**Hand gun for 300 ml sealant cartridges**

**Who needs it and why**
- Fitters, decorators and home users who run beads of sealant or adhesive.
- They need a light, simple caulking gun: squeeze a trigger, and a plunger empties the cartridge.

**Must fit**
- Standard 300 ml cartridge: 49 mm outside, 46 mm bore, body 215.5 mm long, sliding piston at the rear, 14.7 mm nozzle thread, loaded with its nozzle fitted.
- Loads from either side, for left- and right-handed users.

**Use targets**
- 150 N from the fingers near the trigger's end gives at least 500 N on the piston.
- Open grip span no more than 95 mm.
- A full cartridge is emptied in 20 full squeezes or fewer.
- A part squeeze can deliver as little as 5 ml.
- Pressure holds while the trigger returns.
- One thumb drops the pressure, with 50 N or less, even at full working thrust.

**Strength and life**
- Takes 900 N of thrust, as when a strong hand meets a hardened cartridge, without lasting bend.
- Lasts for 5,000 cartridges.

**Size and mass**
- Empty mass no more than 350 g.
- With the plunger fully forward, fits in 350 × 60 × 170 mm.

**Environment**
- Building sites: damp, dust, smeared sealant and wiping with solvent.
- Easy to spot on a scaffold or in a toolbox.

**Volume**
- 300,000 a year.

**Open**
- Layout, materials, processes and suppliers are for the design team to propose.

The designer's answer:

Positions are (x, z) in mm: x runs back from the handle's front face, z up from the plunger's axis.

## What the cartridge and the hand demand

**1. Travel and thrust.** The bore's area is π/4 × 46² = 1,662 mm², so each millimetre delivers 1.66 ml. A full cartridge needs 181 mm and a 5 ml dose 3 mm. I rate the gun at 550 N and size the frame for 1,000 N, above the 900 N overload.

**2. An open bay between two straps.** A half-tube cradle is the obvious alternative, but it closes one side. In 1 mm steel it also weighs about π × 26 × 232 × 1 mm³ × 0.00785 g/mm³ = 149 g, against 73 g for two straps. Straps above and below leave both sides open.

Each is 12 × 1.5 mm steel. At 1,000 N, the section beside a 5 mm stud hole carries 500 / (7 × 1.5) = 48 MPa. The straps stand 50.5 mm apart at the handle, which leaves the cartridge 1.5 mm, and spread to take the 54 mm cup in front. The bay is 232 mm long. With the plunger drawn back, its disc stands 8 mm behind a seated cartridge.

## Moving the plunger without teeth

**3. A plain bar gripped by tilting plates.** A toothed bar and pawl would need a pitch of 3 mm or less to dose 5 ml. That is some 60 teeth along the travel, each able to carry 900 N. A plate with a close hole grips a plain bar anywhere.

The bar is a 6 mm hexagon, so the guides stop it turning and its flats meet the plates squarely. As a pinned column 223.5 mm long it buckles at π² × 210,000 × 77.9 / 223.5² = 3,200 N.

**4. The drive plate must lock by itself.** Its hole is 6.15 mm between the biting flats. The trigger's upper rivet pushes the plate's foot 12 to 13 mm below the bar's axis. The plate is free at 2° of lean and bites at about 4.2°.

It locks if friction exceeds the axial spacing of the biting edges over twice the offset: 2.25 / (2 × 11.9) = 0.095. The full 2.5 mm thickness would need about 0.12, too much for a greasy bar. A countersink in the back therefore shortens the land to 1.8 mm at most. The hole's corners have 1.8 mm radii, because sharp ones would start cracks.

**5. Trigger leverage.** The drive rivet sits 18 mm from the pivot and swings through 38°, which moves the plate 11.6 mm. Cocking uses 0.9 mm, so the bar advances 10.7 mm.
- A 12 mm lever would advance about 6.9 mm and need 27 squeezes.
- A 25 mm lever would give 150 × 90 / 25 = 540 N before spring and friction losses, leaving almost no margin on 500 N.

The drive spring returns both plate and trigger, so the trigger needs no spring of its own. At full stroke it is 16.9 mm long, well clear of its solid length of about 10 mm.

**6. Holding and letting go.** A second plate, 2 mm thick, hangs on the bar behind the handle. A spring pushes it back and a hook catches its top 12.5 mm above the bar's axis, so it leans 3.9° and bites. It locks from a friction of 2.41 / (2 × 12.5) = 0.096. Forward travel slips through it. The thumb pushes its central tail forward to square it, with either hand.

Both plates are 24 mm wide, which leaves 16.9 mm of metal beside the 7.1 mm hole. Plates 16 and 18 mm wide would reach an estimated 1,140 MPa there at 550 N, so at 900 N they would reach 1,140 × 900 / 550 = 1,865 MPa and yield, since hardened C45 bears about 1,500. Even the 18 mm plate has only 10.9 mm beside its hole, so 24 mm brings the stress down to about 1,865 × 10.9 / 16.9 = 1,203 MPa, or somewhat more, as it gathers at the hole's corners. Thicker plates would need more friction to lock.

## One casting behind the bay

**7. Handle frame.** Guides, strap seats, hook, pivot and grip must stay in line, so they are one aluminium A380 die casting. Zinc casts as well but is about 2.4 times as dense, and would take the gun past 350 g. The web is 4 mm thick and the hook 11.5 mm wide. The web runs on round the pivot to 16 mm diameter, leaving 5.3 mm of metal beside the hole.

**8. Front end.** A drawn cup, 51.6 mm inside, takes the cartridge with 2.6 mm of clearance. Its 36 mm opening passes the nozzle but stops the 40 mm plunger disc. The disc is dished so that the nut and thread stay behind its rim and can't dig into the piston.

## Making

- **Frame:** pressure die cast, parted on its middle plane, with a slide for each guide; 1.5° draft. The strap studs lie on the parting plane.
- **Straps:** S355 strip (in practice cold-rolled HC340LA, as for the other S355 pressings), pierced, embossed, bent and cut off. One part serves top and bottom.
- **Cup:** S355, drawn, trimmed, then pierced, so that drawing can't distort the hole.
- **Trigger:** 1.2 mm S355, pressed into a channel, trimmed, then pierced through both cheeks in line.
- **Rivets:** C10C, cold headed with a shoulder, so that riveting doesn't clamp the trigger.
- **Plates:** C45, stamped, holes shaved for crisp edges, hardened, zinc plated and baked at once, as hydrogen from plating can crack hard steel.
- **Bar:** C45 hexagon, turned and threaded, bent soft, hardened to stay softer than the plates' edges, then zinc plated.
- **Disc:** S355, blanked, dished, countersunk and zinc plated.
- **Springs:** coiled with closed ends, zinc plated and baked likewise.
- **Bought:** M5 nut, ISO 4032.
- **Colour:** frame, straps, cup, trigger and rivets are red, to be found easily. Sliding parts are plated, since the plates would scrape paint off the bar.

## Assembly

1. Lay the straps on the frame's studs and peen the studs hot.
2. Put the cup behind the strap tips, projection weld it, and coat the welded frame.
3. Slide the trigger over the frame and fit both rivets.
4. Put the drive plate and its spring into the window, with the plate's foot ahead of the upper rivet.
5. Fit the release spring and plate under the hook.
6. Hold the disc and both plates in line in a fixture and feed the bar in from behind.
7. Fit the nut with thread-locker. Test advance, hold and release.

## Check against the brief

- **Cartridge fit, either side:** met; 1.5 mm clearance at the tightest place, the handle end. Bodies much over 218 mm won't swing in.
- **500 N from 150 N:** met near the trigger's end; 150 × 90 / 18 less 35 N of spring is about 700 N after some friction. From mid-grip, 55 mm from the pivot, it is only about 420 N.
- **Grip span:** met, 82 mm against 95.
- **Squeezes:** met, 181 / 10.7 = 17 of the 20 allowed.
- **5 ml dose:** met; 3 mm of advance plus 0.9 mm of cocking is a third of a squeeze.
- **Holding pressure:** to be tested on bars smeared with sealant; it needs a friction of 0.096. If a plate slips, its land must be shortened.
- **Thumb force:** missed. It is about 3 N unloaded, but an estimated 80 to 120 N against 550 N. Running the tail down to the grip's hump would cut that by less than a quarter. Before release the frame needs a 4:1 thumb lever that pushes the tail: at the 700 N that a 150 N squeeze can reach, 120 × 700 / 550 / 4 = 38 N, which leaves 12 N for its friction, still to be measured, at the cost of another part and a longer push. Its pivot, its place on the frame and its return have to be worked out; the model doesn't have the lever yet.
- **900 N overload:** to be tested. The straps' pull of 48 MPa is far below their yield of 340, but bending at their tips and the strength of the welds still have to be worked out. The casting is estimated at 158 MPa at 1,000 N, against a yield of about 160; if it keeps a bend, it needs more metal there. The plates are estimated at about 1,200 MPa beside their holes at 900 N, against about 1,500.
- **5,000 cartridges:** to be tested; that is 85,000 squeezes, and the plates are estimated to last more than 300,000 at 550 N. The soft drive rivet will wear a narrow flat, which may cost at most 10.7 − 181 / 20 = 1.65 mm of advance; if it costs more, the shank must be case-hardened and the tenon left soft.
- **Mass:** met, 320 g against 350.
- **Size:** met, 318 × 54 × 154 mm, within 350 × 60 × 170.
- **Damp, dust and solvent:** to be tested on the coatings, and with dust on the bar and in the guides.
- **Easy to spot:** met, red.
- **300,000 a year:** not shown yet. Die casting, pressing and cold heading suit it, but the number of dies and assembly stations has to be worked out.

design.py (build123d, millimetres) builds the pieces and their assembly, and ends with product, the parts list, where each made piece names the folder of its shop programs. Its other words: bodies: what moves as one, the first standing still; joins: how the copies of a body hold; joints: a tree, each at 0 in the pose drawn; after: joints that move first; holds_by: the pair that keeps a setting, or hand, or load; stops: copies that meet at the end of a range; followers: pushed along until they touch; springs: their two ends; order: each copy with the way it comes from, and how far; show: about six seconds of the product at work; stands: false if it is held, hung or bolted down; set: formed after fitting; yearly: how many are made in a year; spec: the ratings, loads, sizes and flows of such a product.

FILE: design.py
"""Skeleton caulking gun for 300 ml cartridges.

Places are (x, z): x runs back from the frame's front face, z up from the rod's axis.
"""
from math import atan2, cos, degrees, pi, radians, sin, sqrt, tan

from build123d import *


BAY = 232  # cup floor to frame
AXIS_Z = 125
EDGE_R = 0.4  # the rounded edges of straps and plates

# Rod, plunger
ROD_AF, THREAD_D, PITCH, THREAD_LEN, RUN_OUT, TIP_CHAMFER = 6, 5, 0.8, 8.2, 1.8, 1.2
SEAT_D = 7  # the hexagon starts with a 90 degree cone, which leads it through plates and guides and seats the disc
TAIL_X, TAIL_R, TAIL_ANGLE, TAIL_LEN = 64, 9, 60, 17.5  # bend radius 1.5 x the bar
DISC_D, DISC_T, DISC_DEPTH, DISC_HOLE = 40, 2, 6.5, 5.1  # enters the cartridge's 46 bore
DISH_FLOOR_D, DISH_MOUTH_D, DISH_R = 15, 30, 3
NUT_AF, NUT_H = 8, 4.7  # ISO 4032 M5
SHOULDER_X = -BAY + DISC_DEPTH + DISC_T

# Cup: takes the 49 cartridge and passes its nozzle
CUP_D, CUP_T, CUP_DEPTH, CUP_R, CUP_HOLE = 54, 1.2, 13.5, 2.4, 36

# Straps
STRAP_W, STRAP_T, STRAP_R, STRAP_TIP, STRAP_END = 12, 1.5, 1.2, 5, 21.5
STRAP_FRONT = -BAY - CUP_T
SEAT_Z = 25.25  # the straps close in from the cup to 50.5 at the frame
STUD_XS, STUD_D, STUD_HOLE, STUD_HEAD_D, STUD_HEAD_H = (6.5, 16.5), 4.8, 5, 5.8, 1.3  # a stout stud, so that peening spreads it by only a fifth
WELD_X, DIMPLE_D, DIMPLE_H = -225.4, 3, 0.4  # what welding leaves of the projection's hollow
PROJECTION_D, PROJECTION_H = 4, 0.9  # as pressed; welding sinks it flat
STRAP_LEAN = degrees(atan2(CUP_D / 2 - SEAT_Z, -STRAP_FRONT - CUP_DEPTH))

# Trigger
PIVOT, PIN = (35.5, -30), (40.3, -12.7)
RIVET_D, RIVET_HEAD_D, RIVET_HEAD_H, RIVET_HOLE = 5, 8.8, 3, 5.3
# The rivet's shoulder spaces the cheeks; its hollow tenon rolls over at a third of the force that would swell the shank
TENON_D, TENON_HOLE, TENON_BORE, ROLL_D, ROLL_H = 3.8, 4.1, 2.6, 6, 0.8
RIVET_HOLES = [(-1, RIVET_HOLE), (1, TENON_HOLE)]  # near and far cheek
TRIGGER_W, TRIGGER_T, TRIGGER_R, LOBE_R = 16, 1.2, 2.4, 5.7
SPINE = [(35, 3), (18.3, -33.5, 15), (16.8, -41, 15), (6.3, -57.5, 50), (-6, -101.5, 25), (-26, -120)]
CHEEK_FRONT = [(10, -25.4), (27, -28.4, 4)]
CHEEK_BACK = [(46, -34.5, 20), (18.7, -58, 50), (-2.6, -110.6, 24), (-17, -116, 4), (-23, -108), (-23, -24)]
TRIGGER_RAKE, TIP_REACH, TIP_R = 22, 98.3, 7  # the spine's mean lean; the tip's distance below the pivot along it
SQUEEZE, STROKE, ADVANCE = 38, 11.6, 10.7  # trigger's swing, drive plate's stroke, and the rod's share once the plate has cocked

# Drive plate and spring
LOCK_AF = 6.15  # both plates' shaved holes; they lock on the rod from a friction of 0.1
LOCK_W, LOCK_R = 7.1, 1.8  # only the upper and lower flats bite, so the holes clear the rod's corners with round ones, from which no crack starts
DRIVE_T, DRIVE_W, DRIVE_FOOT_W, DRIVE_TOP, DRIVE_BOTTOM = 2.5, 24, 11.5, 10, -17.5  # both plates are wide beside their holes, to bear 900 N
DRIVE_EDGE = [(DRIVE_W / 2, DRIVE_TOP, 8), (DRIVE_W / 2, -2.5, 7), (DRIVE_FOOT_W / 2, -6.5, 3), (DRIVE_FOOT_W / 2, DRIVE_BOTTOM, 4.5)]
DRIVE_LEAN = 2  # free at this lean, bites at 4 degrees
DRIVE_SINK_D, DRIVE_SINK_ANGLE = 9.5, 120  # coined from behind: leads the rod in and leaves the biting edges a land of 1.8
DRIVE_X = PIN[0] - (RIVET_D + DRIVE_T) / 2 / cos(radians(DRIVE_LEAN)) - PIN[1] * tan(radians(DRIVE_LEAN))
DRIVE_SPRING = dict(wire=1.1, outer=11.5, active_coils=7, free_length=36)

# Release plate and spring
RELEASE_T, RELEASE_W, RELEASE_TOP, RELEASE_BOTTOM = 2, 24, 12.5, -22
RELEASE_EDGE = [(6, RELEASE_TOP, 1.5), (RELEASE_W / 2, 7, 10), (RELEASE_W / 2, -3, 30), (6, RELEASE_BOTTOM, 6)]
RELEASE_LEAN = 3.9  # bites the rod at this lean
RELEASE_SPRING = dict(wire=0.7, outer=11.6, active_coils=2.5, free_length=14)

# Frame: widths are whole, across the parting plane
DRAFT, CORE_DRAFT, CORE_LEN, BLEND_R, RAIL_R = 1.5, 0.6, 45, 0.7, 0.5
WEB_W, BEAD_W, RIB_W = 4, 5.6, 7.4
RAIL_W, GRIP_W = 11.5, 12.8
WALL, SEAT_T, POST_L = 2.3, 3, 7
FRONT_GUIDE_D, REAR_GUIDE_D, REAR_GUIDE_X, GUIDE_AF = 12.5, 14.5, (46.5, 53.4), 6.4
SPIGOT_D = 9.8  # centres the release spring and stops its plate square
HUB_D, HUB_W, HUB_HOLE = 10, 13, 5.3  # between the trigger's cheeks
COLLAR_D = 16  # the web runs on round the hub, so that the frame's edge lies 1.6 rivet diameters from the pivot
BACK = [(53.2, 17), (53.2, -20), (60.2, -36), (52.8, -52), (64, -AXIS_Z)]
GRIP_FRONT = [(40, -43.5), (59.8, -112)]
POCKET_FOOT, POCKET_TOP = (53.3, -83), (41, -39)  # the recess in the grip's web
STOP_LUG = (27.5, -57)  # meets the inside of the trigger's spine, so that its cheeks can't shear past the grip
RAIL_KNEE_X, HEEL_X, NOSE_END, NOSE_TOP, FIN_TOP = 32, 23, 65, 19.5, 21
HOOK = (60.5, RELEASE_TOP * cos(radians(RELEASE_LEAN)) + RELEASE_T / 2 * sin(radians(RELEASE_LEAN)))  # the release plate's top edge rocks here
NOSE_UNDER, LIP_Z, LIP_RELIEF, LIP_R = 14.4, 11, 12, 2  # the lip leans away, so that the load stays at its root
GUIDES = [(FRONT_GUIDE_D, 0, POST_L), (REAR_GUIDE_D, *REAR_GUIDE_X), (SPIGOT_D, REAR_GUIDE_X[1] - 1, HOOK[0] - RELEASE_T)]
WINDOW_TOP, WINDOW_BOTTOM, WINDOW_R, THROAT_Z = 15, -20.5, 13, 5.5
# At rest the drive plate's top and the drive rivet lie against the window's edge, so the plate can't cock
PLATE_STOP_X = DRIVE_X + DRIVE_T / 2 * cos(radians(DRIVE_LEAN)) + DRIVE_TOP * sin(radians(DRIVE_LEAN))
PIN_STOP_X = PIN[0] + RIVET_D / 2
EJECTORS, EJECTOR_D, EJECTOR_W = [(10, -23.2), (11, 23.2), (52.2, 16)], 3.6, 12.2  # pads for the die's ejector pins; more pins land flush on the hub and down the grip's bead

DRIVE_SPRING["fitted_length"] = DRIVE_X - POST_L - DRIVE_T / 2 / cos(radians(DRIVE_LEAN)) - DRIVE_SPRING["outer"] / 2 * tan(radians(DRIVE_LEAN))
RELEASE_X = HOOK[0] + HOOK[1] * tan(radians(RELEASE_LEAN)) - RELEASE_T / 2 / cos(radians(RELEASE_LEAN))
RELEASE_SPRING["fitted_length"] = RELEASE_X - REAR_GUIDE_X[1] - RELEASE_T / 2 / cos(radians(RELEASE_LEAN)) - RELEASE_SPRING["outer"] / 2 * tan(radians(RELEASE_LEAN))
UP = (Align.CENTER, Align.CENTER, Align.MIN)
ROD_TRAVEL, LOADED = -SHOULDER_X, 200  # drawn right back; at a full cartridge's piston
STRAP_PLACES = [Rot(turn, 0, 0) * Pos(0, 0, SEAT_Z) * Rot(0, STRAP_LEAN, 0) for turn in (0, 180)]


def outline(corners):
    """A face through corners (x, y) or (x, y, radius)."""
    points, rounds = [Vector(c[:2]) for c in corners], []
    for k, point in enumerate(points):
        back, on = ((points[(k + step) % len(points)] - point).normalized() for step in (-1, 1))
        radius, half = sum(corners[k][2:]), radians(back.get_angle(on)) / 2
        reach, middle = radius / tan(half), (back + on) / (2 * cos(half)) * (radius / sin(half) - radius)
        rounds.append((point + back * reach, point + middle, point + on * reach))
    arcs = [Edge.make_three_point_arc(*r) for r in rounds if r[0] != r[2]]
    face = Face(Wire([*arcs, *(Edge.make_line(a[2], b[0]) for a, b in zip(rounds, rounds[1:] + rounds[:1]))]))
    return face if face.normal_at().Z > 0 else -face


def hexagon(across_flats):
    return [(across_flats / sqrt(3) * cos(radians(a)), across_flats / sqrt(3) * sin(radians(a))) for a in range(0, 360, 60)]


def dome_radius(diameter, height):
    return (diameter**2 / 4 + height**2) / (2 * height)


def both_sides(edge):
    return [*edge, *[(-x, *rest) for x, *rest in edge[::-1]]]


def strip(line, width):
    """Corners of a band along a steep line, lying width behind it (ahead, if negative)."""
    return [*line, *[(x + width, z, *r) for x, z, *r in line[::-1]]]


def drafted(face, width):
    """One die half's share of a rib: its side view, drawn out of the parting plane with draft."""
    with BuildPart(mode=Mode.PRIVATE) as rib:
        extrude(face, width / 2)
        draft(rib.faces().sort_by(Axis.Z)[1:-1], Plane.XY, DRAFT)
    return rib.part


def round_face(spot, diameter):
    return Pos(spot) * Face(Wire.make_circle(diameter / 2))


def rims(part, width, roots=False):
    """Edges of the flat faces of that width: the roots of walls that rise from them, or else their free edges."""
    rising = {e for f in part.faces() if max(v.Z for v in (f.center(), *f.vertices())) > width / 2 + 0.01 for e in f.edges()}
    flats = [f for f in part.faces().filter_by(Plane.XY) if abs(f.center().Z - width / 2) < 0.01]
    return [e for f in flats for e in f.edges() if (e in rising) == roots]


def half_frame():
    """The near half, lying on its parting plane."""
    seat_end = SEAT_Z - STRAP_END * tan(radians(STRAP_LEAN))
    step_x, step_z, under = STRAP_END + 0.2, seat_end + STRAP_T, SEAT_Z - SEAT_T
    (back_x, back_top), (waist_x, waist_z), (neck, toe) = BACK[0], BACK[3], GRIP_FRONT
    with BuildPart(mode=Mode.PRIVATE) as half:
        # Back flange, which widens into the grip
        add(drafted(outline(strip([BACK[0], *[(*p, 3) for p in BACK[1:-1]], BACK[-1]], -WALL)), GRIP_W + 2))
        with BuildSketch(Plane.YZ):
            add(outline([(SEAT_Z, 0), (SEAT_Z, RAIL_W / 2), (BACK[1][1] + 5, RAIL_W / 2, 50), (BACK[2][1] + 5, GRIP_W / 2, 50), (-AXIS_Z, GRIP_W / 2, 6), (-AXIS_Z, 0)]))
        extrude(amount=2 * NOSE_END, mode=Mode.INTERSECT)
        # Web and window
        with BuildSketch(mode=Mode.PRIVATE) as web:
            add(outline([(1, under + 1), (RAIL_KNEE_X, under + 1), *[(x - 1, z) for x, z in [(back_x, back_top - 1), *BACK[1:-1]]],
                         (toe[0] + 0.8, toe[1]), (neck[0] + 1, neck[1]), (PIVOT[0] - 3, PIVOT[1]), (HEEL_X - 1, -under - 1), (1, -under - 1)]))
            add(round_face(PIVOT, COLLAR_D))
            add(outline([(POST_L - 0.5, WINDOW_TOP, 2.5), (PLATE_STOP_X, WINDOW_TOP, 4), (PLATE_STOP_X, THROAT_Z, 1), (REAR_GUIDE_X[0] + 0.5, THROAT_Z, 3), (REAR_GUIDE_X[0] + 0.5, -THROAT_Z, 3),
                         (PIN_STOP_X, -THROAT_Z, 1), (PIN_STOP_X, WINDOW_BOTTOM, 5), (POST_L - 1, WINDOW_BOTTOM, WINDOW_R)]), mode=Mode.SUBTRACT)
        add(drafted(web.face(), WEB_W))
        # Front post, upper rail with its strap seat, lower seat
        add(drafted(outline([(0, -under - 1), (POST_L, -under - 1), (POST_L, under + 1), (0, under + 1)]), BEAD_W))
        add(drafted(outline([(0, SEAT_Z), (step_x, seat_end), (step_x, step_z), (HEEL_X, step_z, 3), (back_x, back_top + 0.4), (back_x, back_top - 2), (RAIL_KNEE_X, under, 10), (0, under)]), RAIL_W))
        add(drafted(outline([(0, -SEAT_Z), (step_x, -seat_end), (step_x, -step_z), (HEEL_X, -step_z), (HEEL_X, -under + 0.8), (EJECTORS[0][0], -under, 30), (0, -under)]), RAIL_W))
        # Nose with the hook, and its fin
        lip_tip, lip_root = [(HOOK[0] + (HOOK[1] - z) * tan(radians(LIP_RELIEF)), z) for z in (LIP_Z, NOSE_UNDER)]
        add(drafted(outline([(back_x - 9, NOSE_TOP), (NOSE_END, NOSE_TOP, 4), (NOSE_END, LIP_Z), lip_tip, (*lip_root, LIP_R),
                             (back_x - 0.5, NOSE_UNDER - 0.5, 3.5), (back_x - 1, LIP_Z - 2), (back_x - 2, back_top)]), RAIL_W))
        add(drafted(outline([(40, FIN_TOP), (NOSE_END, FIN_TOP, 3), (NOSE_END, back_top), (back_x - 1, back_top)]), BEAD_W))
        # Pivot hub, the rib through it, the grip's bead, the stop lug
        add(drafted(round_face(PIVOT, HUB_D), HUB_W))
        add(drafted(outline([(HEEL_X - 0.5, -under), (PIVOT[0], PIVOT[1] + 3), (waist_x - 0.5, waist_z), (waist_x - 0.5, waist_z - 4.5), (PIVOT[0] - 2, PIVOT[1] - 1), (HEEL_X - 0.5, -SEAT_Z - 0.5)]), RIB_W))
        add(drafted(outline([PIVOT, (STOP_LUG[0] + 3, STOP_LUG[1] + 7), (*neck, 2), toe, (toe[0] + 1.5, toe[1]), (POCKET_FOOT[0] + 3.5, POCKET_FOOT[1]), POCKET_FOOT, POCKET_TOP]), BEAD_W))
        add(drafted(outline([PIVOT, (PIVOT[0] - 4, PIVOT[1]), (*STOP_LUG, 2), (POCKET_TOP[0] + 1, POCKET_TOP[1])]), RIB_W))
        for spot in EJECTORS:
            add(drafted(round_face(spot, EJECTOR_D), EJECTOR_W))
        # Rod guides
        for diameter, start, end in GUIDES:
            with BuildPart():
                add(drafted(outline([(start, -diameter), (end, -diameter), (end, diameter), (start, diameter)]), 2 * diameter))
                Cylinder(diameter / 2, 2 * NOSE_END, rotation=(0, 90, 0), mode=Mode.INTERSECT)
        # Blends
        for width in (RIB_W, WEB_W):
            fillet(rims(half.part, width, roots=True), BLEND_R)
        for width, radius in ((GRIP_W, BLEND_R), (HUB_W, BLEND_R), (RAIL_W, RAIL_R)):
            fillet(rims(half.part, width), radius)
        fillet([e for e in rims(half.part, BEAD_W) if e.center().Y > NOSE_TOP], BLEND_R)
        fillet([e for e in rims(half.part, BEAD_W, roots=True) if e.center().X < POST_L and abs(e.center().Y) < FRONT_GUIDE_D], 2 * BLEND_R)
        # Cored pivot hole
        with Locations(PIVOT):
            Cone(HUB_HOLE / 2, HUB_HOLE / 2 + HUB_W * tan(radians(CORE_DRAFT)), HUB_W, align=UP, mode=Mode.SUBTRACT)
    return half.part


def guide_cores():
    """The guides' hexagonal holes, which open outward, running on past the frame's ends."""
    with BuildPart(mode=Mode.PRIVATE) as core:
        with BuildSketch():
            Polygon(*hexagon(GUIDE_AF))
        extrude(amount=CORE_LEN)
        draft(core.faces().sort_by(Axis.Z)[1:-1], Plane.XY, -CORE_DRAFT)
    return [Plane((x, 0, 0), (0, 1, 0), (way, 0, 0)) * core.part for x, way in ((POST_L + 1, -1), (REAR_GUIDE_X[0] - 1, 1))]


def make_frame(peened=True):
    with BuildPart() as frame:
        add(Plane.XZ * half_frame())
        mirror(about=Plane.XZ)
        add(guide_cores(), mode=Mode.SUBTRACT)
        # Studs for the straps
        with BuildPart(mode=Mode.PRIVATE) as head:
            Cylinder(STUD_HEAD_D / 2, STUD_HEAD_H, align=UP)
            fillet(head.edges().sort_by(Axis.Z)[-1], RAIL_R)
        stock = head.part.volume / (pi * STUD_D**2 / 4)
        with Locations([place * Pos(x, 0, 0) for place in STRAP_PLACES for x in STUD_XS]):
            with Locations((0, 0, -1)):
                Cylinder(STUD_D / 2, 1 + STRAP_T + (0 if peened else stock), align=UP)
            if peened:
                add(Pos(0, 0, STRAP_T) * head.part)
    return frame.part


def make_strap(welded=True):
    with BuildPart() as strap:
        with BuildSketch(Plane.XZ):
            add(outline([(STRAP_END, 0), (STRAP_END, STRAP_T), (STRAP_FRONT - STRAP_T, STRAP_T, STRAP_R + STRAP_T),
                         (STRAP_FRONT - STRAP_T, -STRAP_TIP), (STRAP_FRONT, -STRAP_TIP), (STRAP_FRONT, 0, STRAP_R)]))
        extrude(amount=STRAP_W / 2, both=True)
        fillet([e for e in strap.faces().filter_by(Plane.XZ).edges() if abs(e.length - STRAP_T) > 0.01], EDGE_R)
        with Locations([(x, 0) for x in STUD_XS]):
            Hole(STUD_HOLE / 2)
        if welded:
            ball = dome_radius(DIMPLE_D, DIMPLE_H)
            with Locations((WELD_X, 0, STRAP_T + ball - DIMPLE_H)):
                Sphere(ball, mode=Mode.SUBTRACT)
        else:
            for z, mode in ((0, Mode.ADD), (STRAP_T, Mode.SUBTRACT)):
                with Locations((WELD_X, 0, z - PROJECTION_H)):
                    Cone(PROJECTION_D / 2 - PROJECTION_H, PROJECTION_D / 2, PROJECTION_H, align=UP, mode=mode)
    return strap.part


def cup_form(grow, depth):
    """The cup's inside (grow 0) or outside (grow CUP_T), open toward +z."""
    radius = CUP_D / 2 - CUP_T + grow
    with BuildPart(mode=Mode.PRIVATE) as form:
        with BuildSketch(Plane.XZ):
            add(outline([(0, -grow), (radius, -grow, CUP_R + grow), (radius, depth), (0, depth)]))
        revolve()
    return form.part


def make_cup():
    with BuildPart() as cup:
        add(cup_form(CUP_T, CUP_DEPTH - CUP_T))
        add(cup_form(0, CUP_DEPTH), mode=Mode.SUBTRACT)
        Hole(CUP_HOLE / 2)
    return cup.part


def dish_face(behind, radius):
    """The disc's front (behind 0) or back (behind DISC_T) from the axis outward; the rim's front is z = 0."""
    shift = behind * tan(atan2(DISC_DEPTH, (DISH_MOUTH_D - DISH_FLOOR_D) / 2) / 2)
    return [(0, DISC_DEPTH + behind), (DISH_FLOOR_D / 2 + shift, DISC_DEPTH + behind, DISH_R + behind), (DISH_MOUTH_D / 2 + shift, behind, DISH_R + DISC_T - behind), (radius, behind)]


def make_disc():
    with BuildPart() as disc:
        with BuildSketch(Plane.XZ):
            add(outline(dish_face(0, DISC_D / 2) + dish_face(DISC_T, DISC_D / 2)[::-1]))
        revolve()
        with Locations((0, 0, DISC_DEPTH + DISC_T)):
            CounterSinkHole(DISC_HOLE / 2, SEAT_D / 2, counter_sink_angle=90)
    return disc.part


def trigger_form(inset):
    """The channel's outside (inset 0) or inside (inset TRIGGER_T), before its rim is trimmed."""
    back = 60
    with BuildPart(mode=Mode.PRIVATE) as form:
        with BuildSketch(Plane.XZ):
            add(outline([*SPINE, (back, SPINE[-1][1]), (back, SPINE[0][1])]))
            if inset:
                offset(amount=-inset, kind=Kind.INTERSECTION)
        extrude(amount=TRIGGER_W / 2 - inset, both=True)
        sides = form.faces().filter_by(Plane.XZ).edges()
        fillet([e for e in sides if SPINE[-1][1] + 2 < e.center().Z < SPINE[0][1] - 2 and e.center().X < back - 2], TRIGGER_R + TRIGGER_T - inset)
    return form.part


def cheek_outline():
    """The trigger from the side: a lobe round the drive rivet, and the channel's rim."""
    with BuildSketch(mode=Mode.PRIVATE) as cheek:
        add(outline([*CHEEK_FRONT, (36.7, PIN[1] + LOBE_R, LOBE_R - 0.2), (PIN[0] + LOBE_R, PIN[1] + LOBE_R, LOBE_R - 0.2), *CHEEK_BACK]))
    return cheek.face()


def make_trigger():
    with BuildPart() as trigger:
        add(trigger_form(0))
        add(trigger_form(TRIGGER_T), mode=Mode.SUBTRACT)
        extrude(Plane.XZ * cheek_outline(), TRIGGER_W, both=True, mode=Mode.INTERSECT)
        with BuildSketch(Plane(Pos(PIVOT[0], 0, PIVOT[1]) * Rot(0, TRIGGER_RAKE, 0) * Plane.YZ.location)):
            add(outline(both_sides([(TRIGGER_W / 2 + 1, TIP_REACH), (TRIGGER_W / 2 + 1, -TIP_REACH, TIP_R)])))
        extrude(amount=TIP_REACH, both=True, mode=Mode.INTERSECT)
        for side, diameter in RIVET_HOLES:
            with BuildSketch(Plane.XZ), Locations(PIVOT, PIN):
                Circle(diameter / 2)
            extrude(amount=TRIGGER_W, dir=(0, side, 0), mode=Mode.SUBTRACT)
    return trigger.part


def make_rod():
    """Along x from the shoulder."""
    with BuildPart() as rod:
        with BuildLine(Plane.XZ) as path:
            shank = Line((0, 0), (TAIL_X - SHOULDER_X, 0))
            bend = JernArc(shank @ 1, (1, 0), TAIL_R, -TAIL_ANGLE)
            PolarLine(bend @ 1, TAIL_LEN, -TAIL_ANGLE)
        with BuildSketch(Plane.YZ):
            Polygon(*hexagon(ROD_AF))
        sweep(path=path.wire())
        extrude(rod.faces().sort_by(Axis.X)[0], THREAD_LEN)
        # The turned tip: chamfer, thread and cone
        radius = THREAD_D / 2
        with BuildSketch():
            add(outline([(-THREAD_LEN, radius - TIP_CHAMFER), (TIP_CHAMFER - THREAD_LEN, radius), (radius - SEAT_D / 2, radius), (0, SEAT_D / 2), (-THREAD_LEN, SEAT_D / 2)]))
        revolve(axis=Axis.X, mode=Mode.SUBTRACT)
    return rod.part


def make_plate(edge, thickness):
    """A locking plate, flat about z = 0, its hole at the origin."""
    with BuildPart(mode=Mode.PRIVATE) as plate:
        with BuildSketch():
            add(outline(both_sides(edge)))
            RectangleRounded(LOCK_W, LOCK_AF, LOCK_R, mode=Mode.SUBTRACT)
        extrude(amount=thickness / 2, both=True)
        fillet(plate.faces().sort_by(Axis.Z)[0].outer_wire().edges(), EDGE_R)
    return plate.part

def make_drive_plate():
    with BuildPart() as plate:
        add(make_plate(DRIVE_EDGE, DRIVE_T))
        with Locations((0, 0, DRIVE_T / 2)):
            CounterSinkHole(THREAD_D / 2, DRIVE_SINK_D / 2, counter_sink_angle=DRIVE_SINK_ANGLE)
    return plate.part


def make_release_plate():
    return make_plate(RELEASE_EDGE, RELEASE_T)


def make_spring(sizes):
    with BuildPart() as spring:
        with BuildSketch():
            Circle(sizes["outer"] / 2)
            Circle(sizes["outer"] / 2 - sizes["wire"], mode=Mode.SUBTRACT)
        extrude(amount=sizes["fitted_length"])
    return spring.part


def make_drive_spring():
    return make_spring(DRIVE_SPRING)


def make_release_spring():
    return make_spring(RELEASE_SPRING)

def make_rivet(rolled=True):
    """A shoulder rivet with a hollow end; its head bears on z = 0."""
    with BuildPart(mode=Mode.PRIVATE) as roll:
        with BuildSketch(Plane.XZ):
            add(outline([(TENON_BORE / 2, 0), (ROLL_D / 2, 0), (ROLL_D / 2, ROLL_H, 0.7), (TENON_BORE / 2, ROLL_H, 0.7)]))
        revolve()
    with BuildPart() as rivet:
        with BuildSketch(Plane.XZ):
            with BuildLine():
                shoulder, top = TRIGGER_T - TRIGGER_W, (0, RIVET_HEAD_H)
                RadiusArc(top, (RIVET_HEAD_D / 2, 0), dome_radius(RIVET_HEAD_D, RIVET_HEAD_H))
                Polyline((RIVET_HEAD_D / 2, 0), (RIVET_D / 2, 0), (RIVET_D / 2, shoulder), (TENON_D / 2, shoulder), (TENON_D / 2, -TRIGGER_W), (0, -TRIGGER_W), top)
            make_face()
        revolve()
        end = Plane((0, 0, -TRIGGER_W), z_dir=(0, 0, -1))
        if rolled:
            add(end * roll.part)
        else:
            with BuildSketch(end) as tube:
                Circle(TENON_D / 2)
                Circle(TENON_BORE / 2, mode=Mode.SUBTRACT)
            extrude(amount=roll.part.volume / tube.sketch.area)
    return rivet.part


def make_nut():
    with BuildPart() as nut:
        with BuildSketch():
            Polygon(*hexagon(NUT_AF))
        extrude(amount=NUT_H)
        with BuildSketch(Plane.XZ):
            add(outline([(THREAD_D / 2, 0), (NUT_AF / 2, 0), (NUT_AF / 2 + 1, 0.6), (NUT_AF / 2 + 1, NUT_H - 0.6), (NUT_AF / 2, NUT_H), (THREAD_D / 2, NUT_H)]))
        revolve(mode=Mode.INTERSECT)
    return nut.part


def at(x, z=0, y=0):
    return [x, y, AXIS_Z + z]


if __name__ == "__main__":
    gun, along_rod = Pos(0, 0, AXIS_Z), Plane.YZ.location
    strap, rivet = make_strap(), make_rivet()
    assembly = Compound(children=[
        gun * make_frame(),  # Handle frame-1
        *[gun * place * strap for place in STRAP_PLACES],  # Strap
        Pos(at(-BAY)) * along_rod * make_cup(),  # Front cup-1
        gun * make_trigger(),  # Trigger-1
        *[Pos(at(*spot, -TRIGGER_W / 2)) * Rot(90, 0, 0) * rivet for spot in (PIVOT, PIN)],  # Rivet
        Pos(at(DRIVE_X)) * Rot(0, DRIVE_LEAN, 0) * along_rod * make_drive_plate(),  # Drive plate-1
        Pos(at(POST_L)) * along_rod * make_drive_spring(),  # Drive spring-1
        Pos(at(RELEASE_X)) * Rot(0, -RELEASE_LEAN, 0) * along_rod * make_release_plate(),  # Release plate-1
        Pos(at(REAR_GUIDE_X[1])) * along_rod * make_release_spring(),  # Release spring-1
        Pos(at(SHOULDER_X)) * make_rod(),  # Rod-1
        Pos(at(-BAY)) * along_rod * make_disc(),  # Plunger disc-1
        Pos(at(SHOULDER_X - DISC_T - NUT_H)) * along_rod * make_nut(),  # Nut-1
    ])

RED = "#e0261c paint"
product = {
    "name": "Skeleton caulking gun, 300 ml",
    "yearly": 300000,
    "pieces": {
        "Handle frame": {"folder": "frame", "material": "aluminium A380", "finish": RED, "set": True},
        "Strap": {"folder": "strap", "material": "structural steel S355", "finish": RED, "set": True},  # its projection sinks in welding
        "Front cup": {"folder": "cup", "material": "structural steel S355", "finish": RED},
        "Trigger": {"folder": "trigger", "material": "structural steel S355", "finish": RED},
        "Rivet": {"folder": "rivet", "material": "cold-heading steel C10C", "finish": RED, "set": True},
        "Drive plate": {"folder": "drive_plate", "material": "steel C45", "finish": "zinc steel"},
        "Drive spring": {"folder": "drive_spring", "material": "spring steel", "finish": "zinc steel"},
        "Release plate": {"folder": "release_plate", "material": "steel C45", "finish": "zinc steel"},
        "Release spring": {"folder": "release_spring", "material": "spring steel", "finish": "zinc steel"},
        "Rod": {"folder": "rod", "material": "steel C45", "finish": "zinc steel",
                "threads": [{"male": True, "d": THREAD_D, "pitch": PITCH, "from": [-RUN_OUT, 0, 0], "to": [-THREAD_LEN, 0, 0]}]},
        "Plunger disc": {"folder": "disc", "material": "structural steel S355", "finish": "zinc steel"},
        "Nut": {"bought": "ISO4032 M5"},
    },
    "bodies": {
        "frame": ["Handle frame-1"],
        "trigger": ["Trigger-1", "Rivet-1", "Rivet-2"],
        "drive plate": ["Drive plate-1"],
        "release plate": ["Release plate-1"],
        "plunger": ["Rod-1", "Plunger disc-1", "Nut-1"],
    },
    "joins": [
        *[["Handle frame-1", f"Strap-{n}", "stake"] for n in (1, 2)],
        *[[f"Strap-{n}", "Front cup-1", "weld"] for n in (1, 2)],  # projection welds
        *[[f"Rivet-{n}", "Trigger-1", "stake"] for n in (1, 2)],
    ],
    "joints": [
        {"name": "trigger", "type": "hinge", "on": "frame", "moves": "trigger", "at": at(*PIVOT), "axis": [0, -1, 0], "range": [0, SQUEEZE]},
        {"name": "drive", "type": "slide", "on": "frame", "moves": "drive plate", "at": at(DRIVE_X), "axis": [-1, 0, 0], "range": [0, STROKE]},
        {"name": "release", "type": "hinge", "on": "frame", "moves": "release plate", "at": at(*HOOK), "axis": [0, 1, 0], "range": [0, RELEASE_LEAN]},
        # Only drawing back needs the release pressed: forward, the rod slips through it, ADVANCE at each squeeze
        {"name": "rod", "type": "slide", "on": "frame", "moves": "plunger", "at": at(0), "axis": [1, 0, 0], "range": [0, ROD_TRAVEL],
         "after": {"release": RELEASE_LEAN}, "holds_by": ["Release plate-1", "Rod-1"]},
    ],
    "stops": [
        {"joint": "trigger", "at": 0, "between": ["Rivet-2", "Handle frame-1"]},
        {"joint": "trigger", "at": SQUEEZE, "between": ["Trigger-1", "Handle frame-1"]},
        {"joint": "release", "at": RELEASE_LEAN, "between": ["Release plate-1", "Handle frame-1"]},
        {"joint": "rod", "at": 0, "between": ["Plunger disc-1", "Front cup-1"]},
        {"joint": "rod", "at": ROD_TRAVEL, "between": ["Plunger disc-1", "Handle frame-1"]},
    ],
    "followers": [{"joint": "drive", "between": ["Drive plate-1", "Rivet-2"], "toward": -1}],
    "springs": [
        {"copy": "Drive spring-1", "from": ["frame", at(POST_L)], "to": ["drive plate", at(POST_L + DRIVE_SPRING["fitted_length"])]},
        {"copy": "Release spring-1", "from": ["frame", at(REAR_GUIDE_X[1])], "to": ["release plate", at(REAR_GUIDE_X[1] + RELEASE_SPRING["fitted_length"])]},
    ],
    "order": [
        {"put": ["Handle frame-1"]},
        {"put": ["Strap-1"], "from": [0, 0, 1], "travel": 20},
        {"put": ["Strap-2"], "path": [[0, 0, -6], [-30, 0, 0]]},
        {"put": ["Front cup-1"], "from": [0, -1, 0], "travel": 50},  # welded, then coated with frame and straps
        {"put": ["Trigger-1"], "path": [[0, 0, -30], [-60, 0, -20]]},
        {"put": ["Rivet-1", "Rivet-2"], "from": [0, -1, 0], "travel": 30},
        {"put": ["Drive plate-1"], "path": [[-15, 0, 0], [0, -30, 0]]},
        # Springs go in squeezed, and a fixture holds the disc and both plates square and in line until the rod is through
        {"put": ["Drive spring-1"], "from": [0, -1, 0], "travel": 30},
        {"put": ["Release spring-1"], "from": [1, 0, 0], "travel": 20},
        {"put": ["Release plate-1"], "from": [0, -1, 0], "travel": 30},
        {"put": ["Plunger disc-1"], "path": [[20, 0, 0], [0, -50, 0]]},
        {"put": ["Rod-1"], "from": [1, 0, 0], "travel": 310},
        {"put": ["Nut-1"], "from": [-1, 0, 0], "travel": 20},
    ],
    "show": [
        {"move": {"release": RELEASE_LEAN}, "seconds": 0.4},
        {"move": {"rod": LOADED}, "seconds": 1.2},
        {"move": {"release": 0}, "seconds": 0.3},
        *[step for n in (1, 2, 3) for step in ({"move": {"trigger": SQUEEZE, "rod": LOADED - ADVANCE * n}, "seconds": 0.8}, {"move": {"trigger": 0}, "seconds": 0.5})],
    ],
    "stands": False,
    "spec": {
        "grams": 320,
        "work": [{"drive": "trigger", "by": "hand", "out": "drive", "travel": 10, "newtons": 550}],
        "loads": [{"joint": "trigger", "newtons": 150}, {"joint": "release", "newtons": 120}, {"joint": "rod", "newtons": 550},  # hand, thumb against the held thrust, and that thrust
                  {"on": "Front cup-1", "newtons": 1000, "way": [-1, 0, 0], "at": at(-BAY)},
                  {"on": "Plunger disc-1", "newtons": 1000, "way": [1, 0, 0], "at": at(SHOULDER_X - DISC_T)}],  # proof thrust
    },
}
